**Background**

A marine service company inspects and recovers subsea cable from a ship, and builds its own field equipment. Its divers cannot work deep enough or for long enough. It wants a free-swimming submersible for two people, with a manipulator arm, that needs no cable to the ship. One craft will be built. It is a premium product: the crew's safety comes before cost.

**Goals**

- Work at 200 m with a crew of two, each of 65 to 100 kg, who can see all round and overhead.
- Hold position in a current of 0.5 m/s from ahead or 0.25 m/s from the side, and rise, sink and turn on the spot.
- Dive for two hours with 1.8 kW of lighting on, including one hour at full ahead and one hour of arm work.
- Lift 10 kg at 1.3 m from the arm's shoulder, and grip cable up to 60 mm across. The grip must let go if power fails.
- Keep the crew alive for 72 hours.

**Constraints**

- Surface without electrical power, from the seabed too, with any one dry space outside the cabin flooded.
- Stow on deck within 3.0 m long, 2.6 m wide and 2.5 m high.
- Weigh at most 3.5 t with crew. The crane's two-leg sling has shackles with 35 mm pins.
- Take a 5 kN tow from ahead, on a point on deck and on one below.
- Let the crew leave while afloat in calm water, with the entrance's sill at least 250 mm above the sea. Its cover must open from either side with no more than 150 N.
- Windows follow ASME PVHO-1.
- Sea water, salt air and rough handling on deck are normal. The craft must be easy to spot on the surface.

The designer's answer:

**A dry room for two at 200 m**

The sea presses with 1025 × 9.81 × 200 = 2.0 MPa. In a sphere of 1,400 mm with a 10 mm wall, the stress is 2.0 × 695 / 20 = 70 MPa, a fifth of S355's yield. A cylinder of that diameter and wall would see twice as much and need ring frames, so I take the sphere. Two hemispheres are spun hot from plate and welded.

To see all round, I set six windows at 60°, with a pair 30° either side of the bow, and a seventh in the hatch. A flat acrylic disc over the 490 mm bore, 35 mm thick, would bend to about 120 MPa, far beyond acrylic. A dome of that thickness and 386 mm radius sees 2.0 × 386 / 70 = 11 MPa. The domes are bought to PVHO-1 and sit on conical seats under aluminium retainers with twelve M8 screws each. Welding would pull a finished cone out of true, so the window seats go in with their stock on and are milled in the stress-relieved hull.

The hatch opening is 508 mm, on a trunk that lifts the sill 200 mm. The hatch weighs about 55 kg, with its centre 365 mm from the hinge: some 200 N m. Two springs of 65 N m leave about 70. They slacken as it opens, so the worst is about 80, at 20°: 145 N at the inside grip and 115 N outside. Three dogs turn from deck or cabin.

**Buoyancy, batteries and trim**

Ten 12 V, 100 Ah lead-acid blocks give 120 V, and two of 65 Ah give 24 V. In the cabin they would take the crew's room and give off hydrogen. Oil-filled boxes outside would be light but give no lift. A dry steel pod of 380 mm displaces 218 kg of water and holds about 90 kg of blocks, so the rest carries its own steel. Four pods hold three blocks each. The longest bay between stiffeners is 580 mm; a perfect 5 mm shell of that length buckles at about 7 MPa. Each bank slides out aft on a tray.

The crew's weight can vary by 70 kg. Two trim tanks of 40 L, fore and aft of centre, take 82 kg of sea water and correct pitch as well.

On the surface, four free-flooding floats are filled with air. Welded steel floats would be dead weight under water; polyethylene is slightly lighter than water. They are rotation-moulded. Turning each shape end for end makes two moulds serve four floats.

**Thrust in every direction**

The craft's outline from ahead is 2.31 × 2.17 m, so 0.5 m/s costs up to 128 Pa × 5.0 m² = 640 N. From the side, 0.25 m/s costs 32 × 5.6 = 180 N. A motor of 8 N m at 1,200 rpm gives 1 kW, and I expect 370 N from a 270 mm propeller. Two push ahead, one sideways and two vertically. Two that swivel would each need a steering drive and a sealed pivot; five fixed ones of one kind share their spares.

The lateral one sits 745 mm ahead of centre, where there is room, and so turns the craft with 276 N m. The main pair, 1.2 m apart, can oppose that with 444. The vertical ones stand diagonally opposite, so that equal thrust lifts without tilting.

The motor drives the propeller directly, on a 316 shaft with two 6204 bearings at the propeller's end and a 6004 at the other. A dry case would put 2.0 MPa across the shaft seal. I fill it with oil and let a sprung diaphragm hold the oil just above sea pressure. Cases are turned from 6061, and propellers are sintered in nylon.

**An arm across the bow**

With the arm stretched out, 10 kg hangs 1.43 m out from the shoulder: 140 N m. I estimate the links' own weight at 220 more in air. Electric joints would each need a sealed gearbox and a brake; oil at 140 bar is held by a shut valve.

| Axis | Needs | Has |
|---|---|---|
| Swing, craft heeled 10° | 63 N m | 250 N m |
| Shoulder | 360 N m | 450 N m, at its weakest angle |
| Knuckle | about 205 N m | 520 N m, pulling at its weakest angle |
| Elbow | about 105 N m | 200 N m |
| Wrist, load 100 mm off axis | 10 N m | 40 N m |

The shoulder's 40 mm cylinder pushes 17.6 kN on a lever of 26 mm at the top of its travel. It lies inside the upper link, between 8 mm side plates that see about 25 MPa from bending and the cylinder's force together. Swing and elbow are bought actuators with their own bearings. The swing actuator hangs on four M12 screws, in two rows 160 mm apart. With the arm out ahead, the upper two take about 400 / 0.16 / 2 = 1.3 kN each.

The jaws open about 90 mm at the inner teeth and 140 at the outer. Oil shuts them. A spring in a room open to the sea opens them at any depth, and their valve drains without current.

Nine 5 mm hoses run down the arm's back, with a bight at each pivot.

**Getting home without power**

A flooded pod takes in about 162 L, or 166 kg. The drop weight is cut from 100 mm plate: 25.5 L, 200 kg, so it gives 174 kg of lift. An electromagnet would lose it with every blown fuse. Instead a key turns 90° by hand pump; the head drops, and the tail slides down two 60° ramps, so it leaves on the seabed too. Air blown into the floats by hand adds lift.

**Through the hull, and together**

Fourteen separate ports would mean fourteen seats to weld and true. Two bolted plates of seven ports take most lines; sonar and aerial, and each oxygen bottle, have their own boss. Cables run inside under a cover between the seats, and outside along the frames.

For one craft I want few special tools. Apart from what is spun or moulded, plate is cut by laser or flame, tube sawn, and round pieces turned. Steel outside is painted yellow, and the keel carries zinc anodes.

The hull is welded, milled and painted first. The floor follows, then the cradle with tanks and bottles. Seats and console go in by the hatch, before plates and windows. The pods, the deck frame, the thrusters, the floats and the arm are hung on after that. The floor is two panels, which lift out for work in the bilge.

**Against the brief**

- Depth: the plain sphere stands five times the pressure on yield and, if perfect, 25 times on buckling. Its openings and out-of-roundness must be worked out before release; an unmanned test dive must prove it.
- Crew and view: met, with two seats for 1,000 N each and seven domes. PVHO-1: domes bought to it; seats to be inspected.
- Current, rising, sinking and turning on the spot: to be tested; sideways there is 370 N for 180, ahead there is 740 N at standstill for 640. Thrust falls in a flow of 0.5 m/s; by how much must be worked out first.
- Two-hour dive: 22 + 30 + 7 = 59 Ah of 100, but that rating is for a slow discharge, and thrust during arm work isn't counted. Not shown: the blocks must be sized by their two-hour capacity; to be tested cold.
- Arm: 10 kg at 1.4 m, met. A 60 mm cable fits between the jaws; the hold on it, and letting go without power, are to be tested.
- 72 hours: 10,000 L of oxygen last two people 167 hours. Both scrubber blowers would empty the 65 Ah bank in 65, so they must take turns. Even then, a dive at the rail's full 18 A leaves 29 Ah, or 58 hours of one blower; the scrubbers' emergency cells must be sized for the rest. The canisters hold 10 kg of soda lime; 60 more go aboard in bags, which aren't in the model yet. To be tested.
- Ascent: ahead by only 8 kg before any air is blown. That is too thin to call met: the weights, and the heel with a pod flooded, have to be settled by calculation; to be tested, on mud too. At 200 m the two full air bottles add 20 × 180 / 21 = 171 L, or about 175 kg.
- Size: 2.60 × 2.31 × 2.17 m of 3.0 × 2.6 × 2.5, met.
- Mass: budget 2.4 t, but my sum of the groups is nearer 2.7. Under the limit with crew, at 2.9 of 3.5 t; to be weighed.
- Sling: the lugs' 42 mm eyes take its pins; to be proof-loaded.
- Tow: the deck bitt's two M20 see up to 18 kN each. Below, bending and twist would bring a 42 mm cross tube with a 3 mm wall to about 310 MPa of 355 if its ends are taken as free. That is too near yield for a tow, so its wall is 5 mm: 310 × 7.0 / 10.1 cm⁴ = 215 MPa. Met on paper; to be proof-loaded.
- Sill: about 330 mm by estimate; to be tested afloat. Hatch force: about 145 N of 150 at worst, without friction, so it needs stiffer springs; to be tested.
- Easy to spot: met, with yellow paint and a flashing beacon. Salt and rough handling: to be tested.
- Cost: not costed.

Two weaknesses stay. The release key reaches 38 mm under the weight, where a knock on deck could jam it. So a bent strap of 8 mm steel, screwed to the weight, covers the key from below and from both sides, and falls with the weight. It hangs 73 mm above the plane on which the craft stands, and the head needs 12 of them to pass its stops; the drop on hard ground has to be tested with it. The strap's ends are open, and something over 85 mm high and narrower than 84 could still reach the key there, so the crew look at it before each dive. That isn't enough: the front end needs a plate, set clear of the turned key's bar, and the aft one, where the key leaves, a flap. And the pilot must swing the arm out and lift it before bending the knuckle, or the elbow meets the probe's bracket; no interlock stops him. Limit switches on swing and shoulder must be added, to hold the knuckle's valve shut until then.

design.py (build123d, millimetres) builds the pieces and their assembly, and ends with product, the parts list, where each made piece names the folder of its shop programs. Its other words: bodies: what moves as one, the first standing still; joins: how the copies of a body hold; joints: a tree, each at 0 in the pose drawn; stops: copies that meet at the end of a range; loops: pins that close a linkage; springs: their two ends; cables: drawn only; order: each copy with the way it comes from, and how far; show: about six seconds of the product at work; along: threaded on before the wire is fixed; carries: the load of its use; yearly: how many are made in a year; spec: the ratings, loads, sizes and flows of such a product; drives: what moves each axis; tools: tool points with their payload; balances: it walks, flies, swims or balances. Part 1 of 6:

FILE: design.py
"""Globule: a two-seat submersible with five thrusters and a hydraulic arm. The bow is -y, port is +x."""
import math
from collections import namedtuple

from build123d import *


# A hole from its mouth along a direction; how: drill, tap, ream or flat (a counterbore); sink: the diameter of its countersink.
Bore = namedtuple("Bore", "at along d depth how pitch sink", defaults=("drill", None, None))
COARSE = {3: 0.5, 4: 0.7, 5: 0.8, 6: 1.0, 8: 1.25, 10: 1.5, 12: 1.75, 16: 2.0, 20: 2.5}
CLEAR = {3: 3.4, 4: 4.5, 5: 5.5, 6: 6.6, 8: 9, 10: 11, 12: 13.5, 16: 17, 20: 22, 24: 25}
UP, DOWN, PORT, STARBOARD, AFT, FORE = (0, 0, 1), (0, 0, -1), (1, 0, 0), (-1, 0, 0), (0, 1, 0), (0, -1, 0)
SIDES = (1, -1)
GAP = 0.1  # root gap of welds on curved faces
ROLL_GAP, SOLE_ANGLE = 1.5, 40  # root gap of a ring frame in a shell that is only rolled, good to 1 on its diameter, and the arc on which the frame stands
FINE = 1.5  # pitch of connector, valve and panel threads
PORT_THREAD, MAIN_THREAD, STUD_L, PLUG_L = 16, 24, 16, 36  # M16 x 1.5 connectors and unions; M24 x 1.5 for battery current, valves and tanks
SINK_D = 11.4  # countersink for ISO 10642 M5
DRILL_POINT = 0.3  # length of a drill's point, in diameters
FACING = 3  # milled off the seal faces of hatch and pods after welding
PIN_WASHER, PIN_NECK, PIN_THREAD_L = (13, 37, 3), 2, 19  # ISO 7093 washers, centred on a neck, under the nuts of hinge and arm pins


def polar(r, angle):
    return (r * math.cos(math.radians(angle)), r * math.sin(math.radians(angle)))


def circle_of(count, r, first=0):
    return [polar(r, first + 360 * k / count) for k in range(count)]


def through(places, t, d, how="drill", pitch=None, sink=None):
    """Holes through a plate that lies on z = 0."""
    return [Bore((x, y, t), DOWN, d, t + 6, how, pitch, sink) for x, y in places]


def radial(angles, r, z, d, depth, how="drill", pitch=None, sink=None):
    return [Bore((*polar(r, a), z), (*polar(-1, a), 0), d, depth, how, pitch, sink) for a in angles]


# ---- Pressure hull, for a working depth of 200 m
HULL_R, HULL_Z = 700, 1115
HULL_WALL = 10  # 70 MPa at 200 m; it yields at five times, and buckles at 25 times, the sea's pressure
SEAT_D, SEAT_BORE, SEAT_T, SEAT_FACE = 630, 490, 50, 656  # the face is measured from the sphere's centre
SEAT_FACING = 5  # face, cone, seal wall and threads are all milled in the welded, stress-relieved hull
WINDOW_ANGLES = range(0, 360, 60)
DOME_D, DOME_WALL, DOME_SUNK, DOME_PLAY = 546, 35, 10, 0.5  # 90 degree spherical sector on a conical seat, as PVHO-1
DOME_CENTRE = -DOME_SUNK - DOME_D / 2
RETAINER_D, RETAINER_BORE, RETAINER_T = 640, 530, 10
RETAINER_SCREWS = circle_of(12, 296, 15)
SEAT_HOLES = [Bore((x, y, 0), DOWN, 8, 18, "tap") for x, y in RETAINER_SCREWS]
RING_STRETCH = 1.02  # a face seal grips its groove's inner flank, whatever the tolerance of its bore
DOME_RING = (533, 7.5)  # O-ring bore and cord
HATCH_BORE, HATCH_RING, HATCH_GROOVE = 508, (550, 6), (7.8, 4.8)  # the ring is of 50 Shore A, so that the dogs shut it by hand; groove width and depth
HATCH_UNDERCUT = 14  # degrees: the groove's inner flank overhangs the ring, as a half dovetail
HATCH_T, COAMING_T = SEAT_T - FACING, 35 - FACING
TRUNK_D, TRUNK_WALL, TRUNK_RISE, TRUNK_L = 538, 12, 200, 214  # it stands in the floats' well, and lifts the sill 330 over the sea
SILL_Z = HULL_Z + SEAT_FACE + TRUNK_RISE
PEN_D, PEN_BORE, PEN_FACE, PEN_LENGTH, PEN_T, PEN_LATITUDE = 180, 120, 715, 45, 20, 24  # penetrators
PEN_SCREWS, PEN_PORTS = circle_of(6, 75, 30), sorted([(0, 0)] + circle_of(6, 38, 11))
PEN_SEAT_HOLES = [Bore((x, y, 0), DOWN, 8, 14, "tap") for x, y in PEN_SCREWS]
PEN_PLATE_HOLES = through(PEN_SCREWS, PEN_T, CLEAR[8]) + [Bore((x, y, PEN_T), DOWN, PORT_THREAD if x else MAIN_THREAD, 42, "tap", FINE) for x, y in PEN_PORTS]
PEN_SPIGOT_D, PEN_SPIGOT_L, PEN_FACING, PEN_RING, PEN_GROOVE = 119, 16, 1, (124, 4), (5.4, 3.1)  # a loose spigot; the seal lies in the seat's face
GAUGE_AT, CABIN_VENT_AT, BOSS_PROUD = (252, 49), (235, 36), 6  # bearing and tilt of the bosses for sea gauge and equalising valve, in the hatch well
COAX_AT, OXYGEN_AT = (288, 45), [(150, 114), (30, 114)]  # and of those for sonar and aerial, and for each oxygen bottle, beside the seats
HULL_STUD_AT, POD_STUD_ANGLES = (270, 112), (120, 95)  # the bonding studs on the hull's bow and on the starboard pods
PAD, HULL_PAD_T, FRAME_PAD_T, PAD_SCREWS = 110, 12, 8, [(38, -38), (-38, 38)]
LUG_T, LIFT_LUG_T = 12, 20
HULL_PAD_HOLES = through(PAD_SCREWS, HULL_PAD_T, 12, "tap")

# ---- Hatch gear
HINGE_Y, HINGE_Z, HINGE_PIN_D, BARREL_D, BARREL_WALL, BARREL_L, LEAF_T, LEAF_W = 385, SILL_Z + 16, 20, 44, 12, 258, 10, 310
COIL_D, COIL_WIRE, COIL_L, COIL_END, COIL_LEG, COIL_X = 60, 9, 90, 40, 65, 80
HINGE_RISE, HINGE_SPAN, HATCH_OPENS = (COIL_D + COIL_WIRE) / 2, BARREL_L + 1, 100
# Each dog turns on a sealed spindle through the hull, with a handle on deck and a lever in the cabin
DOG_ANGLES, DOG_R, DOG_POST_HOLE, DOG_POST_L, DOG_SPINDLE_D, DOG_TURN, DOG_PLAY = (30, 150, 270), 368, 40, 160 + TRUNK_RISE, 20, 90, 0.3
DOG_POST_HEAD, DOG_SEAT_L = (50, 18), 130  # the head carries the stop pin; under its reamed length the bore runs clear
DOG_T, DOG_W, DOG_HUB_R, DOG_NOSE, DOG_HANDLE, DOG_PIN_D, EAR_R, EAR_W = 15, 20, 15, 46, 150, 5, 336, 60
DOG_RING, DOG_GROOVE_W, DOG_SEALS = (16, 2.5), 3.3, (-30, -15)  # the grooves are measured from the post's top
DOG_STOP_D, DOG_STOP_L = 6, 20
DOG_STOP_AT, DOG_LEVER_Z = ((DOG_W + DOG_STOP_D) / 2, -(DOG_W + DOG_STOP_D) / 2), -DOG_POST_L - DOG_PLAY - DOG_T
DOG_PIN_Z = (DOG_T / 2, DOG_LEVER_Z + DOG_T / 2)
HANDLE_W, HANDLE_BAR, HANDLE_REACH, HANDLE_T, HANDLE_ANGLE = 140, 16, 60, 8, 305
BARREL_HOLES = [Bore((0, 0, s * BARREL_L / 2), (0, 0, -s), HINGE_PIN_D + 0.5, BARREL_L / 2 + 2) for s in SIDES]
DOG_RAMP, DOG_RAMP_ANGLE = 1.8, 8  # the ramp draws the hatch down on its ring, and the flat behind it holds
HINGE_LUG_T, STAY_AT, STAY_D, STAY_STROKE = 16, (12, 74), 10, 12  # the stay's bolt shoots under the open hatch's leaf
HINGE_LUG_HOLES = through([(0, 0)], HINGE_LUG_T, HINGE_PIN_D + 0.2)
STAY_LUG_HOLES = HINGE_LUG_HOLES + through([STAY_AT], HINGE_LUG_T, PORT_THREAD, "tap", FINE)
DOG_HOLES = through([(0, 0)], DOG_T, DOG_SPINDLE_D, "ream") + radial([90], DOG_HUB_R, DOG_T / 2, DOG_PIN_D, 2 * DOG_HUB_R + 3, "ream")
DOG_SPINDLE_HOLES = [h for z in DOG_PIN_Z for h in radial([90], DOG_SPINDLE_D / 2, z, DOG_PIN_D, DOG_SPINDLE_D + 3, "ream")]
DOG_POST_HOLES = [Bore((0, 0, -DOG_POST_L), UP, DOG_SPINDLE_D + 0.5, DOG_POST_L - DOG_SEAT_L), Bore((0, 0, 0), DOWN, DOG_SPINDLE_D, DOG_SEAT_L + 4, "ream", sink=DOG_SPINDLE_D + 3),
                  Bore((*DOG_STOP_AT, 0), DOWN, DOG_STOP_D, DOG_STOP_L / 2 + 2, "ream")]

# ---- Battery pods
POD_R, POD_X, POD_PITCH, POD_FORE, HOOP_T, HOOP_W = 190, 780, 425, -580, 4, 50
POD_WALL, HEAD_WALL, LID_R = 5, 4, 166
POD_AFT, BANK_Y = 1070, -40  # the air behind the batteries floats the stern gear, so that the craft lies level under water
HOOP_R = POD_R + GAP + HOOP_T
POD_Z = HOOP_R
HOOP_SPLIT = 2  # degrees: hoops and bands are rolled open, drawn tight on their shell, and welded shut there
BAND_T, BAND_W, BAND_Y = 2, 25, (-390, -290)  # the two bands on each upper pod
NECK_L = 120  # the flange is milled on this short course of shell, whose butt weld then lies too far off to warp it
FLANGE_T, LID_T, FLANGE_BORE, LID_RING, LID_GROOVE = 30 - FACING, 15 - FACING, 304, (315, 4), (5.4, 3.1)
LID_SCREWS = circle_of(8, 177, 22.5)
FLANGE_HOLES, LID_HOLES = [Bore((x, y, FLANGE_T), DOWN, 8, 16, "tap") for x, y in LID_SCREWS], through(LID_SCREWS, LID_T, CLEAR[8])
BOSS_HOLE, BOSS_L, VENT_Y = 40, 24, -125
BOSS_D = BOSS_HOLE - 2 * GAP
SHELL_HOLES = radial([180], POD_R, VENT_Y, BOSS_HOLE, 12)
PLATE_T, POD_LUG_T, POD_EYE, POD_BOLTS = 10, 20, (270, 0), [(225, 45), (225, -45)]  # from the pod's axis
POD_LUG_HOLES = through([POD_EYE], POD_LUG_T, 20, "tap") + through(POD_BOLTS, POD_LUG_T, 12, "tap")
FOOT_BOLTS = [(232, s * 60) for s in SIDES]  # M20: on deck the craft stands on its lower pods
FOOT_LUG_HOLES = through(FOOT_BOLTS, POD_LUG_T, 20, "tap")
SHIM_T = 4  # the play at each end as a pod enters the frame; each shim is then cut from the sheet, 1 to 8, that fills it
GUARD_T, GUARD_ANGLE, GUARD_BAR_D = 2, 62, 8  # the rubbing cap on the lower port pod, with its bar and four plug welds
GUARD_R = POD_R + GAP + GUARD_T
GUARD_BAR_R, GUARD_BAR_ANGLE = GUARD_R + GUARD_BAR_D / 2, GUARD_ANGLE - 2
GUARD_HOLES = [Bore(v * GUARD_R, -v, 10, 6) for v in (Vector(DOWN).rotate(Axis.Y, GUARD_ANGLE - 5).rotate(Axis.Z, a) for a in range(45, 360, 90))]
BATTERY, BATTERY_RIDGE, BATTERY_PLAY, RISER = (172, 220, 330), 16, 3, 40  # 12 V blocks; the service blocks are lower by their riser
BUFFER, BUFFER_T, BUFFER_GAP = (160, 150), 6, 4  # foam between the blocks, squeezed by a third
RIB_T, TRAY_T, RIB_CABLE_Y, KEEPER_Y = 6, 2, 130, -40
RUNNER, RUNNER_T = 25, 3  # the tray slides in two angles, which lie in the ribs and in the flange's bore
RUNNER_X = BATTERY[0] / 2 + BATTERY_PLAY + RUNNER_T
RUNNER_Y = -math.sqrt((FLANGE_BORE / 2 - GAP) ** 2 - RUNNER_X ** 2)
TRAY_Y = RUNNER_Y + RUNNER_T
HOLD_Y = TRAY_Y + TRAY_T + BATTERY[1] - BATTERY_RIDGE + BATTERY_PLAY + RUNNER_T  # two more angles run over the blocks' shoulders from end to end
BLOCK_PITCH = BATTERY[2] + BUFFER_GAP
RIB_END = (3 * BLOCK_PITCH + BUFFER_GAP + TRAY_T) / 2
RUNNER_L = POD_AFT - 8 - BANK_Y + RIB_END
KEEPER_SCREWS, FUSE, FUSE_AT = [(s * 115, KEEPER_Y) for s in SIDES], (66, 26, 40), [(s * 52, KEEPER_Y) for s in SIDES]
FUSE_FEET, FUSE_FOOT_T = [(s * 42, 0) for s in SIDES], 4
RIB_HOLES, KEEPER_HOLES = through(KEEPER_SCREWS, RIB_T, 6, "tap"), through([(x + u, y) for x, y in FUSE_AT for u, _ in FUSE_FEET], RIB_T, 5, "tap")
ELBOW_PLUG = (50, 26)  # reach and height of the cable outlet on a pod's plug

# ---- Lower frame; its tubes stay open, so that they flood and drain
FRAME_Y, STRUT_D, CROSS_D, TUBE_WALL, TOP_CROSS_Z, LOW_CROSS_Z, LOW_CROSS_L = 530, 60, 42, 3, 610, 286, 1170
STRUT_ANGLE = math.degrees(math.atan2(HULL_Z - POD_Z, POD_X))
STRUT_PAD, STRUT_L = 540, 440  # the pad is measured from the sphere's fore-and-aft axis
TOP_CROSS_X = (HULL_Z - TOP_CROSS_Z) / math.tan(math.radians(STRUT_ANGLE))
TOP_CROSS_L = 2 * (TOP_CROSS_X - 12)
TOP_CROSS_COPES = [Bore((s * (TOP_CROSS_X + polar(-70, -STRUT_ANGLE)[0]), 0, polar(-70, -STRUT_ANGLE)[1]), (s * polar(1, -STRUT_ANGLE)[0], 0, polar(1, -STRUT_ANGLE)[1]), STRUT_D, 140) for s in SIDES]
PLATE_Y = FRAME_Y - STRUT_D / 2 - PLATE_T / 2
HOOP_Y = PLATE_Y - PLATE_T - SHIM_T
COLLAR_D, COLLAR_L = 70, 35  # at the head of each strut, to which it is bored
TOW_T, GUSSET_T, GUSSET_X = 20, 6, 35  # a gusset behind each leg of the tow eye wraps the cross tube
LOW_CROSS_Y = FRAME_Y - STRUT_D / 2 + CROSS_D / 2
KEEL, KEEL_WALL, KEEL_X, KEEL_FROM, KEEL_TO = 40, 6, 225, -560, 1290
KEEL_TOP = LOW_CROSS_Z - CROSS_D / 2
TANK_D, TANK_L, TANK_Y = 220, 1020, (-355, 355)  # 40 L inside
TANK_WALL, TANK_RING_BORE, TANK_BAYS = 5, 160, 4  # with a ring frame between the bays it collapses at over 80 bar; flow-coated inside with epoxy
AIR_D, AIR_L, AIR_Y, OXYGEN_D, OXYGEN_L, OXYGEN_Y = 140, 820, (-108, 108), 204, 930, (680, 950)
STRAP_T, STRAP_EAR, STRAP_DRAW, STRAP_SCREW = 2, 27, 1, 19  # the ears stand off, so that the screws draw the strap tight
ANODE_Y = (0, 420, 900)
SHELF_T, STERN_SHELF, STERN_SHELF_Y = 8, (1000, 200), 1190
PACK_X, PUMP_X, JUNCTION_X, PACK_FEET, PUMP_FEET, JUNCTION_FEET, PACK_D, PUMP_D = 300, -365, -50, 180, 100, 135, 150, 90
JUNCTION_H = 160
MANIFOLD_X, MANIFOLD_Y, MANIFOLD_FEET, RELEASE_FEET, SOUNDER_AT, FOOT_T = 330, -560, 160, 48, (360, -625), 8
WEIGHT, WEIGHT_FRONT, KEY_Y = (510, 205, 100), -588, -565
# A spine joins the weight's head to a tail, so that its centre lies under the centre of buoyancy; in water it outweighs a flooded pod
WEIGHT_L, WEIGHT_SPINE, WEIGHT_TAIL_L = 1340, 60, 205
# The tail's bevel lies on two ramps: once the key lets the head down past its stops, the whole weight slides off, on the seabed too
RAMP_ANGLE, RAMP_BEVEL, RAMP_TOE, STOP_RELIEF = 60, 12, 8, 10
WEIGHT_PLAY, WEIGHT_SLOT = 2, 115  # the slot clears the turned key as the weight slides off its ledges
WEIGHT_Z = KEEL_TOP - KEEL - WEIGHT_PLAY - WEIGHT[2]
KEY_D, KEY_Z, KEY_L, KEY_BAR_D, KEY_BAR_L, DRIVE_SHAFT_D, DRIVE_PIN_D = 32, 85, 229, 20, 70, 16, 6
KEY_BAR_Z, KEY_PIN_Z, KEY_SOCKET = WEIGHT_Z - KEY_BAR_D / 2 - KEY_Z, KEY_L - 28, 42
KEY_BUSH_D, KEY_BUSH_FLANGE, KEY_PLAY = 40, (46, 3), 0.3  # the key runs in the bow shelf and in a guide just over the weight, so that no knock reaches the actuator
KEY_GUIDE_HOLES = through([(0, KEY_Y)], PLATE_T, KEY_BUSH_D, "ream")
KEY_HOLES = radial([0], KEY_D / 2, KEY_BAR_Z, KEY_BAR_D, KEY_D + 4, "ream") + radial([0], KEY_D / 2, KEY_PIN_Z, DRIVE_PIN_D, KEY_D + 4, "ream")
KEY_GUARD, KEY_GUARD_T, KEY_GUARD_Y = (100, 120, 50), 8, KEY_Y + 25  # a strap round the key's end; it falls with the weight, and is open aft, where the key passes as the weight slides off
KEY_GUARD_SCREWS = [(sx * 79, sy * 30) for sx in SIDES for sy in SIDES]
WEIGHT_HOLES = [Bore((x, KEY_GUARD_Y - WEIGHT_FRONT + y, 0), UP, 10, 20, "tap") for x, y in KEY_GUARD_SCREWS]
STRAPPED = [(TANK_D, y) for y in TANK_Y] + [(AIR_D, y) for y in AIR_Y] + [(OXYGEN_D, y) for y in OXYGEN_Y]
KEEL_SCREWS = [y + s * (d / 2 + STRAP_SCREW) for d, y in STRAPPED for s in SIDES]
KEEL_HOLES = [Bore((0, y, KEEL / 2), DOWN, 6, 10, "tap") for y in KEEL_SCREWS] + [Bore((0, y, -KEEL / 2), UP, 6, 10, "tap") for y in ANODE_Y]
BOW_SHELF_SCREWS = [(s * RELEASE_FEET, KEY_Y) for s in SIDES] + [(MANIFOLD_X + s * MANIFOLD_FEET, MANIFOLD_Y) for s in SIDES]
STERN_SHELF_SCREWS = [(x + s * feet, 0) for x, feet in ((PACK_X, PACK_FEET), (PUMP_X, PUMP_FEET), (JUNCTION_X, JUNCTION_FEET)) for s in SIDES]
BOW_SHELF_HOLES, STERN_SHELF_HOLES = through(BOW_SHELF_SCREWS, SHELF_T, 8, "tap") + through([(0, KEY_Y)], SHELF_T, KEY_BUSH_D, "ream"), through(STERN_SHELF_SCREWS, SHELF_T, 8, "tap")
PROBE_AT, PROBE_D, PROBE_L, PROBE_TIP_L, PROBE_STUD, PROBE_NECK_D = (135, -825, 560), 82, 745, 85, 32, 60
SOUNDER_EYE = (72, 66)  # along the echo sounder, and under its foot

# ---- Deck
DECK_Z, BEAM, BEAM_WALL, CROSS_BEAM_Y, SIDE_BEAM_X, SIDE_BEAM_HALF, INNER_BEAM_X = 1535, 50, 4, 745, 1080, 785, 620
BEAM_Z, DECK_LUG_ANGLE, CAP_T = DECK_Z - BEAM / 2, 30, 5
DECK_PAD_Y, DECK_PAD_Z = INNER_BEAM_X * math.tan(math.radians(DECK_LUG_ANGLE)), DECK_Z - BEAM - FRAME_PAD_T - HULL_PAD_T
RAIL_D, RAIL_X, RAIL_Y, RAIL_Z, BRACE_D, BRACE_IN = 50, 1130, 1275, 1780, 45, 25
KNEE_Y, RAIL_WALL = 400, 2
# The deck frame is welded tight and stays dry inside (135 MPa in the beams' walls at 200 m): every bolt passes through a welded sleeve. Each tube is vented
# while it is welded, leak-tested by that vent, and plug-welded. Diameter and wall of the sleeves, and the recess for the rail screw's head
ROD_SLEEVE, LAMP_SLEEVE, RAIL_SLEEVE, RAIL_RECESS = (20, 3), (16, 2.5), (20, 5.5), (14, 13)
FLOAT_X, FLOAT_Y, FLOAT_H, FLOAT_SEAM, FLOAT_WALL = 1055, 1242, 435, 7, 10
NOSE_TOP_R, NOSE_LOW_R, FLOAT_SIDE_R, FLOAT_EDGE_R, WELL_R, DUCT_AT, DUCT_R = 178, 230, 45, 16, 600, (310, -940), 150
FLOAT_MID = (530, -625, 240)  # a float's own origin, on its parting
FLOAT_TOP, FLARE_X, FLARE_H = DECK_Z + FLOAT_H, 985, 185
SLEEVE_R, INNER_ROD, OUTER_ROD, FLOOD_AT, FLOOD_D = 28, (INNER_BEAM_X, -600), (850, -CROSS_BEAM_Y), (830, -120), 80  # the vent's nut is reached through the first flood port
FLOOD_ACROSS, FLOOD_ALONG, FLOOD_PITCH = 2, 3, 120  # the ports pass the water that swelling air drives out in an ascent
FLOOD_PORTS = [(FLOOD_AT[0] - i * FLOOD_PITCH, FLOOD_AT[1] - j * FLOOD_PITCH) for i in range(FLOOD_ACROSS) for j in range(FLOOD_ALONG)]
VENT_DOME_D, VENT_DOME_H, VENT_DOME_ROOT = 120, 25, 8  # it lifts the main vent's mouth above the float's ceiling
NOSE_VENTS = [(960, -1010), (75, -745)]  # flush vents at the ceiling's other corners, so that a float that is pitched or rolled empties too
VENT_THREAD, VENT_BOSS_D, VENT_BOSS_T, VENT_BOSS_HOLE, VENT_HEAD = 36, 70, 6, 50, (48, 5)
DISH_R, DISH_DEPTH, DISH_SLOPE = 190, 20, 15  # the dip round the duct's mouth
GRILLE_R, GRILLE_T, GRILLE_BAR, GRILLE_GAP, GRILLE_SCREWS = 190, 6, 5, 11, circle_of(4, 178, 45)  # it lies in the dip
INSERT_D, INSERT_L = 22, 10  # its inserts sit in blind bosses that are spin-welded onto the roof, which is not drilled for them
GRILLE_HOLES = through(GRILLE_SCREWS, GRILLE_T, CLEAR[5], sink=SINK_D)
FAIRING, FAIRING_CORNER, FAIRING_EDGE, FAIRING_WALL, WASHER_D, WASHER_T = (1480, 1400, 85), 120, 20, 6, 100, 4
STEP, STEP_CORNER, STEP_EDGE = (1300, 1320, 20), 300, 12  # the raised step round the hatch well
STANCHION_D = RAIL_D  # a tube in each sleeve takes the tie rod's pull and the float's side load
SPINE_W, SPINE_T, SPINE_END, BITT_Y, BITT, BITT_T = 64, 8, 715, -1000, (164, 130), 20
BITT_WEB_T, BITT_BOLTS = 8, [(558, 490), (475, 590)]  # a web in the floats' seam takes the bitt's pull to the hull; its bolts, ahead of and over the sphere's centre
BITT_LUG_HOLES = through(BITT_BOLTS, LIFT_LUG_T, 20, "tap")
BEACON_Y, AERIAL_Y = 980, 860
LAMP_X, SIGNAL_X, SONAR_X, SONAR_PLUG, DECK_EYE_X = 985, 765, 790, (-50, -55), (-555, -495)
MOUNT, MOUNT_T = (200, 60), 8

# ---- Thrusters; z runs from the tube's rear end toward the propeller
THRUSTER_R, THRUSTER_BORE, THRUSTER_L, THRUSTER_Z, LATERAL_X, LIFT_Z = 65, 120, 255, 1325, -738, 1562
MAIN_X = 600
SPIGOT_R, GROOVE_R, GROOVE_W, SPIGOT_RING = 59.95, 57.65, 4, (115, 3)  # piston seal in a bore of 120
RELIEF, RELIEF_L, RELIEF_LEAD = 0.8, 14, 3  # the bore is wider as far as its screw holes, so that the seals pass them untouched
# Stood nose up, the case is pumped full of oil by its fill valve and bled at the nose; pumped on, it cocks the sprung diaphragm, which keeps it over sea pressure
OIL_PORT, OIL_PORT_PITCH, OIL_PORT_ANGLE, OIL_PLUG_L, BLEED_Z = 8, 1, 120, 8, THRUSTER_L + 7
BULKHEAD_L, SPIGOT_L, CASE_SCREW_IN, SEAL_IN, OIL_R, DIAPHRAGM_T = 30, 30, 9, 19, 40, 1.7
NOSE_END, HUB_FROM, HUB_TO, PROP_PIN_Z, PROP_PITCH = 315, 318, 362, 323, 120  # the pitch takes the motor's 8 N m at standstill in the water, for 370 N
BLADE = [(14, 36, 12), (45, 62, 9), (75, 80, 6.5), (105, 72, 4.5), (125, 48, 3.6), (135, 16, 3)]  # radius, chord, thickness
BLADE_EDGE = 1.6
SHAFT_D, JOURNAL_D, PROP_SEAT_D, MAIN_BEARING, TAIL_BEARING = 25, 20, 16, (47, 14), (42, 12)  # bearings 6204 and 6004
STATOR_FROM, STATOR_L, ROTOR_D, SEAL_D, SEAL_L, SEAL_END, SPRING_POCKET = 55, 150, 70, 38, 26, 300, 50
CASE_ANGLES, CAP_SCREW_R, CAP_GRIP, CAP_SKIRT, SOCKET_R = (60, 180, 300), 52, 22, 10, 63.5
CAP_H, CAP_POCKET = CAP_SKIRT + THRUSTER_R, 10
CASE_SCREW_Z = (CASE_SCREW_IN, THRUSTER_L - CASE_SCREW_IN)
CAP_SCREWS = [polar(CAP_SCREW_R, a) for a in CASE_ANGLES]
TUBE_HOLES = [h for z in CASE_SCREW_Z for h in radial(CASE_ANGLES, THRUSTER_R, z, CLEAR[5], 8, sink=SINK_D)]
FILL_HOLES, BLEED_HOLES = (radial([OIL_PORT_ANGLE], THRUSTER_R, z, OIL_PORT, OIL_PLUG_L + 3, "tap", OIL_PORT_PITCH) + radial([OIL_PORT_ANGLE], THRUSTER_R, z, 5, THRUSTER_R + 2 - r)
                           for z, r in ((-BULKHEAD_L / 2, OIL_R), (BLEED_Z, SEAL_D / 2)))
NOSE_HOLES = radial(CASE_ANGLES, SPIGOT_R + RELIEF, CASE_SCREW_Z[1], 5, 14, "tap") + BLEED_HOLES
BULKHEAD_HOLES = (radial([0], THRUSTER_R, -BULKHEAD_L / 2, 25, THRUSTER_R - SOCKET_R, "flat") + radial([0], SOCKET_R, -BULKHEAD_L / 2, PORT_THREAD, 28, "tap", FINE)
                  + radial(CASE_ANGLES, SPIGOT_R + RELIEF, CASE_SCREW_Z[0], 5, 14, "tap") + [Bore((x, y, -BULKHEAD_L), UP, 5, 14, "tap") for x, y in CAP_SCREWS]
                  + [Bore((32, 0, SPIGOT_L), DOWN, 12, 26)] + FILL_HOLES)
CAP_HOLES = [Bore((x, y, 0), DOWN, CLEAR[5], CAP_GRIP + 3) for x, y in CAP_SCREWS] + [Bore((0, 0, -CAP_H), UP, 8, 28)]
MOUNT_SCREWS = [(s * (THRUSTER_R + STRAP_SCREW), 0) for s in SIDES]
MOUNT_HOLES = through(MOUNT_SCREWS, MOUNT_T, 8, "tap")
POST_L = DECK_Z - BEAM - THRUSTER_Z - THRUSTER_R - MOUNT_T

# ---- Arm; its plates lie in the plane of the fold, z toward the bow
ARM_Y, SHOULDER_Z, TURRET_DROP, TURRET_D, CHEEK_T, EYE_HALF = -860, 1085, 100, 124, 15, 10
SWING_D, SWING_L, SWING_FOOT, SWING_BACK, ARM_PAD, ARM_PAD_T, ARM_PAD_Z = 126, 340, (180, 16), 85, (176, 220), 15, 1350
ARM_PAD_SCREWS = [(sx * 74, sz * 80) for sx in SIDES for sz in SIDES]
HOSE_D, STEM_PITCH, STEM_L, STEM_THREAD_L, HOSE_NOTCH = 5, 13, 20, 8, (52, 27)  # nine hoses leave the swing shaft by a notch in the turret: its width, and its start behind the axis
STEMS = sorted((k * STEM_PITCH, y) for y, row in ((33, (-1.5, -0.5, 0.5, 1.5)), (44, (-1, 0, 1)), (55, (-0.5, 0.5))) for k in row)
TURRET_SCREWS, ELBOW_SCREWS, HUB_SCREWS = circle_of(4, 50, 45), circle_of(4, 46, 45), circle_of(4, 36, 45)
UPPER_ANGLE, UPPER_L, TAIL_L, UPPER_R, SIDE_T, SIDE_HALF, WEB_T = 240, 560, 200, 48, 8, 27.5, 5
PIN_D, PIN_PLAY, BUSH_D, BUSH_FLANGE = 20, 0.04, 26, 2.2
CRANK, LIFT_ANCHOR = polar(42, 300), (300, -12)  # the shoulder cylinder's pins on turret and upper link
BACK_WEB, FRONT_WEB, WEB_OFFSET = (70, 600), (190, 460), 40
ELBOW, KNEE, FOLD_PIN = (270, -230), (305, -130), (220, -145)  # from the knuckle
ELBOW_D, ELBOW_L, ELBOW_FLANGE, HUB_T, FORE_ANGLE = 150, 90, 12, 20, 186
FORE_D, FORE_WALL, FORE_FROM, FORE_L = 85, 10, 100, 270
HUB_Z = EYE_HALF + CHEEK_T + ELBOW_L + ELBOW_FLANGE
WRIST_SCREWS, MOTOR_FLANGE, WRIST_END, SPINDLE_D, WRIST_BUSH, WRIST_BUSH_Z = circle_of(4, 37), 10, 68, 30, (34, 18, 42, 2), 20  # from the forearm's end
# A parallel key DIN 6885 drives the spindle, clear of the oil way; a circlip DIN 471 and a shim ring DIN 988 keep the spindle in its bushes
WRIST_KEY, WRIST_KEY_Z, KEY_SEAT_R, KEYWAY_R, KEYWAY_END = (5, 28), 33, 5, 10.3, 49
CIRCLIP, CIRCLIP_GROOVE_W, THRUST_RING = (28.6, 37, 1.5), 1.6, (SPINDLE_D, 42, 1)
CIRCLIP_Z = WRIST_BUSH_Z - WRIST_BUSH[3] - THRUST_RING[2] - 0.1  # the flank that bears
SPINDLE_FACE, PALM_Z, GRIP_D, PALM_D, PALM_T, PALM_SCREWS = 82, 122, 90, 104, 8, [polar(36, a) for a in (60, 120, 240, 300)]
GALLERY_D, GALLERY_Z, NIPPLE_L, NIPPLE_RING = 10, 52, 12, (7.5, 1.5)  # the jaw's oil crosses the spindle between two sealed nipples
NIPPLE_SEALS = (GALLERY_Z + 7, SPINDLE_FACE - 7)
OIL_WAY_D, BREATHER_D = 3, 4
JAW_Z, JAW_PIVOT, JAW_L, JAW_T, JAW_PIN_D, JAW_PLAY, RAM_STROKE, RAM_PIN, RAM_PIN_D = 167, 44, 228, 20, 16, 0.4, 10, (-5, 14), 8
CROSSHEAD, CROSSHEAD_Z, CROSSHEAD_BASE = (46, 36, 40), 132, 10
ARM_PAD_HOLES = through(ARM_PAD_SCREWS, ARM_PAD_T, 12, "tap")
# The cheeks are dowelled and screwed to the turret's disc from above, so that no bead lies under the turret screws
CHEEK_TOP, CHEEK_SCREW_X, CHEEK_RECESS, CHEEK_DOWEL = TURRET_DROP - CHEEK_T, 28, (14, 8.5), (8, 24)
CHEEK_DOWELS = [(0, s * (EYE_HALF + CHEEK_T / 2)) for s in SIDES]
CHEEK_SCREWS = [(s * CHEEK_SCREW_X, y) for _, y in CHEEK_DOWELS for s in SIDES]
TURRET_CHEEK_HOLES = through([(0, 0)], CHEEK_T, BUSH_D, "ream") + through([CRANK], CHEEK_T, PIN_D, "ream") + [Bore((0, CHEEK_TOP, CHEEK_T / 2), FORE, CHEEK_DOWEL[0], 15, "ream")]
TURRET_CHEEK_HOLES += [Bore((s * CHEEK_SCREW_X, CHEEK_TOP, CHEEK_T / 2), FORE, 8, 22, "tap") for s in SIDES]
UPPER_PINS = [(0, 0), LIFT_ANCHOR, (UPPER_L, 0), (UPPER_L + TAIL_L, 0)]
UPPER_HOLES = through(UPPER_PINS, SIDE_T, PIN_D, "ream")
MIDDLE_HOLES = through([(0, 0)], CHEEK_T, BUSH_D, "ream") + through([FOLD_PIN], CHEEK_T, PIN_D, "ream")
ELBOW_BOLTS = [(ELBOW[0] + x, ELBOW[1] + y) for x, y in ELBOW_SCREWS]
MIDDLE_HOLES += through(ELBOW_BOLTS, CHEEK_T, CLEAR[10])
CORE_HOLES, TURRET_HOLES, HUB_HOLES = through(ELBOW_BOLTS, 2 * EYE_HALF, CLEAR[10]), through(TURRET_SCREWS, CHEEK_T, CLEAR[10]), through(HUB_SCREWS, HUB_T, CLEAR[10])
TURRET_HOLES += through(CHEEK_SCREWS, CHEEK_T, CLEAR[8]) + through(CHEEK_DOWELS, CHEEK_T, CHEEK_DOWEL[0], "ream")
FORE_HOLES = [Bore((x, y, 0), DOWN, 5, 15, "tap") for x, y in WRIST_SCREWS] + radial([90], FORE_D / 2, 60 - FORE_L, 24, 16)
WRIST_HOLES = [Bore((x, y, WRIST_END), DOWN, 9, 20, "flat") for x, y in WRIST_SCREWS] + [Bore((x, y, MOTOR_FLANGE), UP, CLEAR[5], 42) for x, y in WRIST_SCREWS]
SPINDLE_HOLES = [Bore((x, y, SPINDLE_FACE), DOWN, 6, 16, "tap") for x, y in PALM_SCREWS] + radial([0], SPINDLE_D / 2, KEYWAY_END, 6, 9)  # the keyway runs out in this hole
SPINDLE_HOLES += [Bore((x, y, SPINDLE_FACE), DOWN, 9.5, 15) for x, y in WRIST_SCREWS]  # the wrist screws go in through its flange
SPINDLE_HOLES += [Bore((0, 0, z), along, GALLERY_D, SPINDLE_FACE - GALLERY_Z + 2, "ream", sink=GALLERY_D + 2) for z, along in ((SPINDLE_FACE, DOWN), (GALLERY_Z, UP))]
JAW_HOLES, PALM_CHEEK_HOLES = through([(0, JAW_PIVOT)], JAW_T, JAW_PIN_D, "ream"), through([(0, s * JAW_PIVOT) for s in SIDES], PALM_T, JAW_PIN_D, "ream")
CROSSHEAD_HOLES = [Bore((0, 0, 0), UP, 10, CROSSHEAD_BASE + 4, "tap")] + [Bore((s * RAM_PIN[1], CROSSHEAD[1] / 2, JAW_Z + RAM_PIN[0] - CROSSHEAD_Z), FORE, RAM_PIN_D, CROSSHEAD[1] + 3, "ream") for s in SIDES]
SHAFT_HOLES = radial([0], PROP_SEAT_D / 2, PROP_PIN_Z, 5, PROP_SEAT_D + 3, "ream")

# ---- Cabin
MIKE_ANGLE, MIKE_AT = -42, (446, 260)  # out from and over the sphere's centre
FLOOR_Z, FLOOR_T, LOCKER_Z, LOCKER_FROM, LOOM_AT = 525, 10, 715, 345, (0, 520)
# The floor is two panels that pass the hatch, each screwed to four posts, so that the bilge can be painted, dried and surveyed
FLOOR_R, FLOOR_SEAM_Y, FLOOR_SEAM, FINGER_D, FLOOR_POST_D, FLOOR_POST_R = 350, -90, 2, 30, 25, 305
FLOOR_POST_ANGLES = (-8, 62, 118, 188, 205, 235, 305, 335)
FLOOR_POSTS = [polar(FLOOR_POST_R, a) for a in FLOOR_POST_ANGLES]
FLOOR_POST_MITRE = math.degrees(math.asin(FLOOR_POST_R / (HULL_R - HULL_WALL)))
FLOOR_POST_L = FLOOR_Z - HULL_Z + polar(HULL_R - HULL_WALL - 2 * GAP, FLOOR_POST_MITRE)[0]
FLOOR_POST_HOLES = [Bore((0, 0, 0), DOWN, 6, 13, "tap")]
FLOOR_TOP, HANGER_HOLES = FLOOR_Z + FLOOR_T, through([MIKE_AT], SHELF_T, 8, "tap")
CHAIR_X, CHAIR_Y, STOOL, STOOL_T, CHAIR_T, CHAIR_W, CHAIR_LEAN, CHAIR_R = 165, 120, (200, 160, 80), 3, 6, 220, 82, 30
CUSHION_W, CUSHION_T, SQUAB_L, BACK_L, PAN = 300, 20, 260, 480, (-130, 150)
CONSOLE, CONSOLE_T, CONSOLE_Y, CONSOLE_LIP, HAT_FOOT, HAT_SCREW = (140, 300, 320), 2, -225, 20, 26, 17
# The canisters hold 10 of the 70 kg of soda lime; the rest goes aboard in bags, which are not drawn
SCRUBBER_AT, SCRUBBER_H, EXTINGUISHER_AT = [(135, 455), (-135, 455)], 300, (-280, 410)
RESERVE, RESERVE_AT, RESERVE_STUDS = (130, 96, 160), (281, 395), [(-40, -20), (40, -20)]  # the emergency battery
LOOM_COVER, LOOM_COVER_Y = (104, 400, 62), 130  # the crew step on it, between the seats
LOOM_COVER_SCREWS = [(s * (LOOM_COVER[0] / 2 + HAT_SCREW), 0) for s in SIDES]
STOOL_SCREWS = [(s * (STOOL[0] / 2 + HAT_SCREW), 0) for s in SIDES]
CONSOLE_SCREWS = [(s * (CONSOLE[0] / 2 + HAT_SCREW), v * 125) for s in SIDES for v in SIDES]
CHAIR_SCREWS = [(-60, 0), (60, 0)]
FLOOR_SCREWS = [(s * CHAIR_X, CHAIR_Y + u) for s in SIDES for u, v in STOOL_SCREWS] + [(u, LOOM_COVER_Y) for u, v in LOOM_COVER_SCREWS]
BOW_FLOOR_HOLES = through([(v, CONSOLE_Y + u) for u, v in CONSOLE_SCREWS], FLOOR_T, 6, "tap") + through(FLOOR_POSTS[4:], FLOOR_T, CLEAR[6])
FLOOR_HOLES, LOCKER_HOLES = through(FLOOR_SCREWS, FLOOR_T, 6, "tap") + through(FLOOR_POSTS[:4], FLOOR_T, CLEAR[6]), through(SCRUBBER_AT + [EXTINGUISHER_AT], SHELF_T, 8, "tap")
LOCKER_HOLES += through([(RESERVE_AT[0] + u, RESERVE_AT[1] + v) for u, v in RESERVE_STUDS], SHELF_T, CLEAR[6])
# Two joysticks, stop button, depth gauge, cabin monitor, sonar display, leak alarm, probe meter
DESK_UNITS = [(10, 110), (10, -110), (35, 0), (-25, 36), (-25, -36), (-52, 0), (-42, 125), (-42, -125)]
WALL_UNITS = [(0, 275), (0, 205), (0, 125)]  # switch panel, telephone and radio, blow valves and hand pump
DISPLAY, DISPLAY_STALK = (50, 170, 120), 45
SWITCH_STUDS, TERMINAL_BLOCK, TERMINAL_PLAY = [(s * 89, 0) for s in SIDES], (146, 28, 18), 2  # the switch panel's plugs stand through a window in the console
TERMINALS = [(18 * (k - 3.5), v) for k in range(8) for v in (-7, 7)]
BREATHING_AT = [(s * 80, -48) for s in SIDES]  # a breathing set for each occupant, on the console's front
CONSOLE_RODS, CONSOLE_LOOMS, CONSOLE_LOOM_D = [(54, 90), (54, 240)], [(-32, 42), (32, 42)], 50
RACK, RACK_T, RACK_Z, RACK_SCREWS = (290, 296), 6, 160, [(0, 110), (0, -110)]
BOARD, BOARD_T, STANDOFF_L, STANDOFF_D = (130, 86), 1.6, 12, 4.2
SUPPLY_PLUG, MOTOR_PLUG, COMMAND_PLUG = (-57, -5), (25, -13.5), (44, 36)
BRIDGE_LEGS, HEAT_PAD = [(10, -3.5), (40, -3.5)], (14, 34, 7)  # a soft pad under each pair of transistors leads their heat into the rack
BOARD_SCREWS = [(sx * 60, sy * 38) for sx in SIDES for sy in SIDES]
*BOARD_AT, CONTACTOR_AT = [(x, y) for y in (96, 0, -96) for x in (-74, 74)]
STANDOFFS = [(x + u, y + v) for x, y in BOARD_AT for u, v in BOARD_SCREWS]
CONTACTOR_FOOT, CONTACTOR_SCREWS = 3, [(CONTACTOR_AT[0] + s * 55, CONTACTOR_AT[1]) for s in SIDES]
RACK_HOLES = through(STANDOFFS, RACK_T, STANDOFF_D) + through(RACK_SCREWS + CONTACTOR_SCREWS, RACK_T, 5, "tap") + through(BREATHING_AT, RACK_T, 8, "tap")

# ---- Bent strips: start of the underside (x, z), thickness, width, then flats and bends (angle, inside radius) in turn
# A window is (the step that it lies in, its middle along that flat, its length, its width)
Strip = namedtuple("Strip", "start t width run holes window", defaults=(None,))


def strap(d, width, screw=6):
    r, leg = d / 2, d / 2 - 2 * STRAP_T - STRAP_DRAW
    run = [STRAP_EAR, (90, STRAP_T), leg, (-180, r), leg, (90, STRAP_T), STRAP_EAR]
    return Strip((-r - 2 * STRAP_T - STRAP_EAR, STRAP_DRAW), STRAP_T, width, run, through([(s * (r + STRAP_SCREW), 0) for s in SIDES], STRAP_T + STRAP_DRAW, CLEAR[screw]))


def hat(size, t, holes):
    length, width, height = size
    run = [HAT_FOOT, (90, 2 * t), height - 6 * t, (-90, 2 * t), length - 6 * t, (-90, 2 * t), height - 6 * t, (90, 2 * t), HAT_FOOT]
    return Strip((-length / 2 - 2 * t - HAT_FOOT, 0), t, width, run, holes)


TANK_STRAP, AIR_STRAP, OXYGEN_STRAP, THRUSTER_STRAP = strap(TANK_D, KEEL), strap(AIR_D, KEEL), strap(OXYGEN_D, KEEL), strap(2 * THRUSTER_R, MOUNT[1], 8)
STOOL_STRIP = hat(STOOL, STOOL_T, through(STOOL_SCREWS, STOOL_T, CLEAR[6]) + [Bore((u, v, STOOL[2]), DOWN, CLEAR[6], 8) for u, v in CHAIR_SCREWS])
LOOM_COVER_STRIP = hat(LOOM_COVER, STOOL_T, through(LOOM_COVER_SCREWS, STOOL_T, CLEAR[6]))
KEY_GUARD_STRIP = hat(KEY_GUARD, KEY_GUARD_T, through(KEY_GUARD_SCREWS, KEY_GUARD_T, CLEAR[10]))
CONSOLE_HAT = hat(CONSOLE, CONSOLE_T, through(CONSOLE_SCREWS[2:], CONSOLE_T, CLEAR[6]))
FRONT_STRIP = CONSOLE_HAT._replace(run=CONSOLE_HAT.run[:3], holes=CONSOLE_HAT.holes + [Bore((-CONSOLE[0] / 2, x, RACK_Z + y), PORT, CLEAR[d], 6) for d, places in ((5, RACK_SCREWS), (8, BREATHING_AT)) for x, y in places])
CONSOLE_STRIP = CONSOLE_HAT._replace(
    run=[*CONSOLE_HAT.run[:4], CONSOLE_HAT.run[4] + CONSOLE_T, CONSOLE_HAT.run[5], CONSOLE_LIP],
    holes=CONSOLE_HAT.holes + [Bore((-u, -v, CONSOLE[2]), DOWN, CLEAR[16], 6) for u, v in DESK_UNITS] + [Bore((-CONSOLE[0] / 2, *at), PORT, CLEAR[16], 6) for at in WALL_UNITS[1:]]
    + [Bore((-CONSOLE[0] / 2, *at), PORT, CONSOLE_LOOM_D, 6) for at in CONSOLE_LOOMS] + [Bore((-CONSOLE[0] / 2, u, WALL_UNITS[0][1]), PORT, CLEAR[6], 6) for u, _ in SWITCH_STUDS],
    window=(2, WALL_UNITS[0][1] - 3 * CONSOLE_T, TERMINAL_BLOCK[1] + 2 * TERMINAL_PLAY, TERMINAL_BLOCK[0] + 2 * TERMINAL_PLAY))
CHAIR_STRIP = Strip((PAN[0], 0), CHAIR_T, CHAIR_W, [PAN[1] - PAN[0], (CHAIR_LEAN, CHAIR_R), 440], through(CHAIR_SCREWS, CHAIR_T, CLEAR[6]))
TRAY_STRIP = Strip((-RIB_END - RIB_T, 0), TRAY_T, BATTERY[0] + BATTERY_PLAY, [2 * RIB_END + RIB_T - 2 * TRAY_T, (90, TRAY_T), 110],
                   [Bore((RIB_END, 0, 26), STARBOARD, 20, 6)])  # it is drawn out by a hook, onto a trolley
SPINE_DROP = 45
SPINE_STRIP = Strip((SPINE_END, 0), SPINE_T, SPINE_W, [FLOAT_Y - NOSE_TOP_R - SPINE_END + 2, (-90, NOSE_TOP_R - 2), SPINE_DROP],
                    [Bore((FLOAT_Y + SPINE_T, 0, RAIL_Z - FLOAT_TOP), STARBOARD, 8, SPINE_T + 4, "tap")])
STERN_SPINE_STRIP = SPINE_STRIP._replace(holes=SPINE_STRIP.holes + through([(CROSS_BEAM_Y, 0)], SPINE_T, CLEAR[12]) + through([(BEACON_Y, 0), (AERIAL_Y, 0)], SPINE_T, 8, "tap"))

CROSS_BEAM_HOLES = ([Bore((x, 0, BEAM / 2), DOWN, ROD_SLEEVE[0] + 2 * GAP, BEAM + 4) for x in (-OUTER_ROD[0], 0, OUTER_ROD[0])]
                    + [Bore((s * x, -BEAM / 2, 0), AFT, LAMP_SLEEVE[0] + 2 * GAP, BEAM + 4) for x in (LAMP_X, SIGNAL_X) for s in SIDES])
SIDE_BEAM_HOLES = [Bore((0, -BEAM / 2, 0), AFT, LAMP_SLEEVE[0] + 2 * GAP, BEAM + 4)]
INNER_BEAM_HOLES = [Bore((s * INNER_ROD[1], 0, BEAM / 2), DOWN, ROD_SLEEVE[0] + 2 * GAP, BEAM + 4) for s in SIDES]
END_RAIL_HOLES = [Bore((0, -RAIL_D / 2, 0), AFT, RAIL_SLEEVE[0] + 2 * GAP, RAIL_D + 4)]


# ---- Turned pieces: half sections (radius, z)
def thread_end(d, z, length):
    """From a shoulder at z: a relief, the thread and its chamfer."""
    root, pitch = d / 2 - round(0.7 * COARSE[d], 1), COARSE[d]
    return [(root, z), (root, z + 3), (d / 2, z + 3), (d / 2, z + length - pitch), (d / 2 - pitch, z + length), (0, z + length)]


def pin_end(z):
    return [(6, z), (6, z + PIN_NECK), *thread_end(12, z + PIN_NECK, PIN_THREAD_L)]


def pin_profile(d, grip):
    """A headed pivot pin; its head lies under z = 0 and its washer bears on the shoulder."""
    r, head = (d - PIN_PLAY) / 2, 0.8 * d
    return [(0, -5), (head - 1, -5), (head, -4), (head, 0), (r, 0), (r, grip - 0.3), (r - 0.5, grip + 0.2), *pin_end(grip + 0.2)]


def groove(z, r=SPIGOT_R, root=GROOVE_R, width=GROOVE_W):
    return [(r, z), (root, z), (root, z + width), (r, z + width)]


def sleeve(bore, d, z0, z1, c=0.5):
    r0, r1 = bore / 2, d / 2
    return [(r0 + c, z0), (r1 - c, z0), (r1, z0 + c), (r1, z1 - c), (r1 - c, z1), (r0 + c, z1), (r0, z1 - c), (r0, z0 + c)]


def flanged_bush(bore, d, t, flange_d, flange_t):
    """It is pressed into a hole d of a plate t; its flange lies under z = 0."""
    r0, r1 = bore / 2, d / 2 + 0.045
    return [(r0 + 0.5, -flange_t), (flange_d / 2, -flange_t), (flange_d / 2, 0), (r1, 0), (r1, t - 1.5), (d / 2 - 0.5, t - 0.5), (r0 + 0.5, t - 0.5), (r0, t - 1), (r0, 0.5 - flange_t)]


LINK_GRIP, FOLD_GRIP, JAW_GRIP = 2 * (SIDE_HALF + SIDE_T), 2 * (EYE_HALF + CHEEK_T), JAW_T + 2 * (JAW_PLAY + PALM_T)
HINGE_GRIP = HINGE_SPAN + 2 * HINGE_LUG_T + 0.6
LINK_PIN, FOLD_PIN_PROFILE, JAW_PIN = pin_profile(PIN_D, LINK_GRIP), pin_profile(PIN_D, FOLD_GRIP), pin_profile(JAW_PIN_D, JAW_GRIP)
HINGE_PIN = [(HINGE_PIN_D / 2, HINGE_GRIP / 2 - 0.5), (HINGE_PIN_D / 2 - 0.5, HINGE_GRIP / 2), *pin_end(HINGE_GRIP / 2)]
HINGE_PIN = [(r, -z) for r, z in HINGE_PIN[::-1]] + HINGE_PIN
POST_R, POST_HEAD_R, STEM_R = DOG_POST_HOLE / 2 - GAP, DOG_POST_HEAD[0] / 2, DOG_SPINDLE_D / 2 - 0.03
DOG_POST = [(0, -DOG_POST_L), (POST_R - 1, -DOG_POST_L), (POST_R, 1 - DOG_POST_L), (POST_R, -DOG_POST_HEAD[1] - 5), (POST_HEAD_R, -DOG_POST_HEAD[1]), (POST_HEAD_R, -1), (POST_HEAD_R - 1, 0), (0, 0)]

DOG_SPINDLE = [(0, DOG_LEVER_Z - 3), (STEM_R - 1, DOG_LEVER_Z - 3), (STEM_R, DOG_LEVER_Z), *(q for z in DOG_SEALS for q in groove(z - DOG_GROOVE_W / 2, STEM_R, DOG_RING[0] / 2, DOG_GROOVE_W)),
               (STEM_R, DOG_T), (DOG_HUB_R - 1, DOG_T), (DOG_HUB_R - 1, DOG_T + 4), (DOG_HUB_R - 2, DOG_T + 5), (0, DOG_T + 5)]  # its head is on the sea's side
BOSS = [(0, -BOSS_L), (BOSS_D / 2 - 1, -BOSS_L), (BOSS_D / 2, 1 - BOSS_L), (BOSS_D / 2, -1), (BOSS_D / 2 - 1, 0), (0, 0)]
BOSS_HOLES = [Bore((0, 0, 0), DOWN, MAIN_THREAD, BOSS_L + 4, "tap", FINE)]
PEN_SEAT = [(PEN_BORE / 2, 1 - PEN_LENGTH), (PEN_BORE / 2 + 1, -PEN_LENGTH), (73, -PEN_LENGTH), (73, 8 - PEN_LENGTH), *sleeve(PEN_BORE, PEN_D - 2 * GAP, 8 - PEN_LENGTH, PEN_FACING, 1.5)[1:-1]]
PEN_PLATE = [(0, -PEN_SPIGOT_L), (PEN_SPIGOT_D / 2 - 1, -PEN_SPIGOT_L), (PEN_SPIGOT_D / 2, 2 - PEN_SPIGOT_L), (PEN_SPIGOT_D / 2, 0), (PEN_D / 2 - 1, 0), (PEN_D / 2 - 1, PEN_T - 1), (PEN_D / 2 - 2, PEN_T), (0, PEN_T)]
TUBE_END = [(THRUSTER_BORE / 2, RELIEF_L + RELIEF_LEAD), (THRUSTER_BORE / 2 + RELIEF, RELIEF_L), (THRUSTER_BORE / 2 + RELIEF, 0.5), (THRUSTER_BORE / 2 + RELIEF + 0.5, 0), (THRUSTER_R - 0.8, 0), (THRUSTER_R, 0.8)]
THRUSTER_TUBE = TUBE_END + [(r, THRUSTER_L - z) for r, z in TUBE_END[::-1]]
SPIGOT_STEP = [(SPIGOT_R + RELIEF, 0), (SPIGOT_R + RELIEF, RELIEF_L - 1), (SPIGOT_R, RELIEF_L)]
TAIL_SEAT_R, MAIN_SEAT_R = TAIL_BEARING[0] / 2 + 0.01, MAIN_BEARING[0] / 2 + 0.01  # H7: the outer rings slide in, the main pair with retaining compound; the tail bearing floats
TAIL_Z, MAIN_Z = SPIGOT_L - TAIL_BEARING[1], THRUSTER_L - SPIGOT_L
BULKHEAD = [(OIL_R + 1, -BULKHEAD_L), (THRUSTER_R - 0.5, -BULKHEAD_L), (THRUSTER_R, 0.5 - BULKHEAD_L), (THRUSTER_R, 0), *SPIGOT_STEP, *groove(SEAL_IN), (SPIGOT_R, SPIGOT_L - 2), (SPIGOT_R - 0.8, SPIGOT_L),
            (TAIL_SEAT_R + 0.5, SPIGOT_L), (TAIL_SEAT_R, SPIGOT_L - 0.5), (TAIL_SEAT_R, TAIL_Z - 0.2), (18, TAIL_Z - 0.2), (18, 8), (OIL_R, 8), (OIL_R, 1 - BULKHEAD_L)]
NOSE = [(MAIN_SEAT_R + 0.5, MAIN_Z), (SPIGOT_R - 0.8, MAIN_Z), (SPIGOT_R, MAIN_Z + 2), *groove(THRUSTER_L - SEAL_IN - GROOVE_W), *((r, THRUSTER_L - z) for r, z in SPIGOT_STEP[::-1]),
        (THRUSTER_R, THRUSTER_L), (THRUSTER_R, THRUSTER_L + 14), (38, NOSE_END), (11, NOSE_END), (11, SEAL_END), (SEAL_D / 2, SEAL_END), (SEAL_D / 2, MAIN_Z + 2 * MAIN_BEARING[1] + 1), (SEAL_D / 2 + 1, MAIN_Z + 2 * MAIN_BEARING[1]),
        (MAIN_SEAT_R, MAIN_Z + 2 * MAIN_BEARING[1]), (MAIN_SEAT_R, MAIN_Z + 0.5)]
CAP = [(0, -CAP_H), (0, -SPRING_POCKET), (12.5, -SPRING_POCKET), (12.5, -28), (OIL_R, -28), (OIL_R, -1), (OIL_R + 1, 0), (THRUSTER_R, 0), (THRUSTER_R, -CAP_H)]
SEAT_R, RUN_R = JOURNAL_D / 2 + 0.004, JOURNAL_D / 2 - 0.02  # k5 under the bearings, free under the seal
SHAFT = [(0, TAIL_Z), (SEAT_R - 0.5, TAIL_Z), (SEAT_R, TAIL_Z + 0.5), (SEAT_R, SPIGOT_L), (SHAFT_D / 2 - 0.5, SPIGOT_L), (SHAFT_D / 2, SPIGOT_L + 1), (SHAFT_D / 2, MAIN_Z), (SEAT_R, MAIN_Z),
         (SEAT_R, MAIN_Z + 2 * MAIN_BEARING[1]), (RUN_R, MAIN_Z + 2 * MAIN_BEARING[1] + 1), (RUN_R, HUB_FROM - 1.5), (RUN_R - 0.5, HUB_FROM), (PROP_SEAT_D / 2, HUB_FROM),
         (PROP_SEAT_D / 2, HUB_TO - 4), (PROP_SEAT_D / 2 - 0.5, HUB_TO - 3.5), *thread_end(12, HUB_TO - 3.5, 24)]
BUSH = flanged_bush(PIN_D + 0.14, BUSH_D, CHEEK_T, 36, BUSH_FLANGE)
WRIST_HOUSING = [(22, MOTOR_FLANGE), (FORE_D / 2 - 0.5, MOTOR_FLANGE), (FORE_D / 2, MOTOR_FLANGE + 0.5), (FORE_D / 2, WRIST_END - 0.5), (FORE_D / 2 - 0.5, WRIST_END), (WRIST_BUSH[0] / 2 + 0.5, WRIST_END),
                 (WRIST_BUSH[0] / 2, WRIST_END - 0.5), (WRIST_BUSH[0] / 2, WRIST_BUSH_Z + 0.5), (WRIST_BUSH[0] / 2 + 0.5, WRIST_BUSH_Z), (22, WRIST_BUSH_Z)]
SPINDLE = [(DRIVE_SHAFT_D / 2 + 0.5, MOTOR_FLANGE + 2), (SPINDLE_D / 2 - 1, MOTOR_FLANGE + 2), (SPINDLE_D / 2 - 0.03, MOTOR_FLANGE + 3),
           *groove(CIRCLIP_Z - CIRCLIP_GROOVE_W, SPINDLE_D / 2 - 0.03, CIRCLIP[0] / 2, CIRCLIP_GROOVE_W), (SPINDLE_D / 2 - 0.03, WRIST_END + 2.1), (GRIP_D / 2, WRIST_END + 2.1),
           (GRIP_D / 2, SPINDLE_FACE - 0.5), (GRIP_D / 2 - 0.5, SPINDLE_FACE), (0, SPINDLE_FACE), (0, GALLERY_Z), (DRIVE_SHAFT_D / 2, GALLERY_Z), (DRIVE_SHAFT_D / 2, MOTOR_FLANGE + 2.5)]
KEY = [(0, 0), (KEY_D / 2 - 4, 0), (KEY_D / 2, 6), (KEY_D / 2, KEY_L - 1), (KEY_D / 2 - 1, KEY_L), (DRIVE_SHAFT_D / 2 + 0.5, KEY_L), (DRIVE_SHAFT_D / 2, KEY_L - 0.5), (DRIVE_SHAFT_D / 2, KEY_L - KEY_SOCKET), (0, KEY_L - KEY_SOCKET)]
KEY_BUSH = flanged_bush(KEY_D + KEY_PLAY, KEY_BUSH_D, SHELF_T, *KEY_BUSH_FLANGE)
COLLAR = sleeve(STRUT_D + 2 * GAP, COLLAR_D, 0, COLLAR_L)


# ---- Features that many pieces share
BASE = (Align.CENTER, Align.CENTER, Align.MIN)
CUT = Mode.SUBTRACT


def outline(points, plane=Plane.XY):
    """A sketch through points (u, v) or (u, v, corner radius)."""
    with BuildSketch(plane) as sketch:
        Polygon(*[p[:2] for p in points], align=None)
        for u, v, r in (p for p in points if len(p) == 3):
            fillet(sketch.vertices().sort_by_distance((u, v, 0))[0], r)
    return sketch.sketch


def lobe(a, ra, b, rb):
    """Adds two circles and the web between their tangents to the open sketch."""
    heading, spread = math.degrees(math.atan2(b[1] - a[1], b[0] - a[0])), math.degrees(math.acos((ra - rb) / math.dist(a, b)))
    on = lambda centre, r, angle: Vector(centre) + Vector(polar(r, heading + angle))
    with BuildLine() as rim:
        Line(on(a, ra, -spread), on(b, rb, -spread))
        ThreePointArc(on(b, rb, -spread), on(b, rb, 0), on(b, rb, spread))
        Line(on(b, rb, spread), on(a, ra, spread))
        ThreePointArc(on(a, ra, spread), on(a, ra, 180), on(a, ra, -spread))
    make_face(rim.edges())
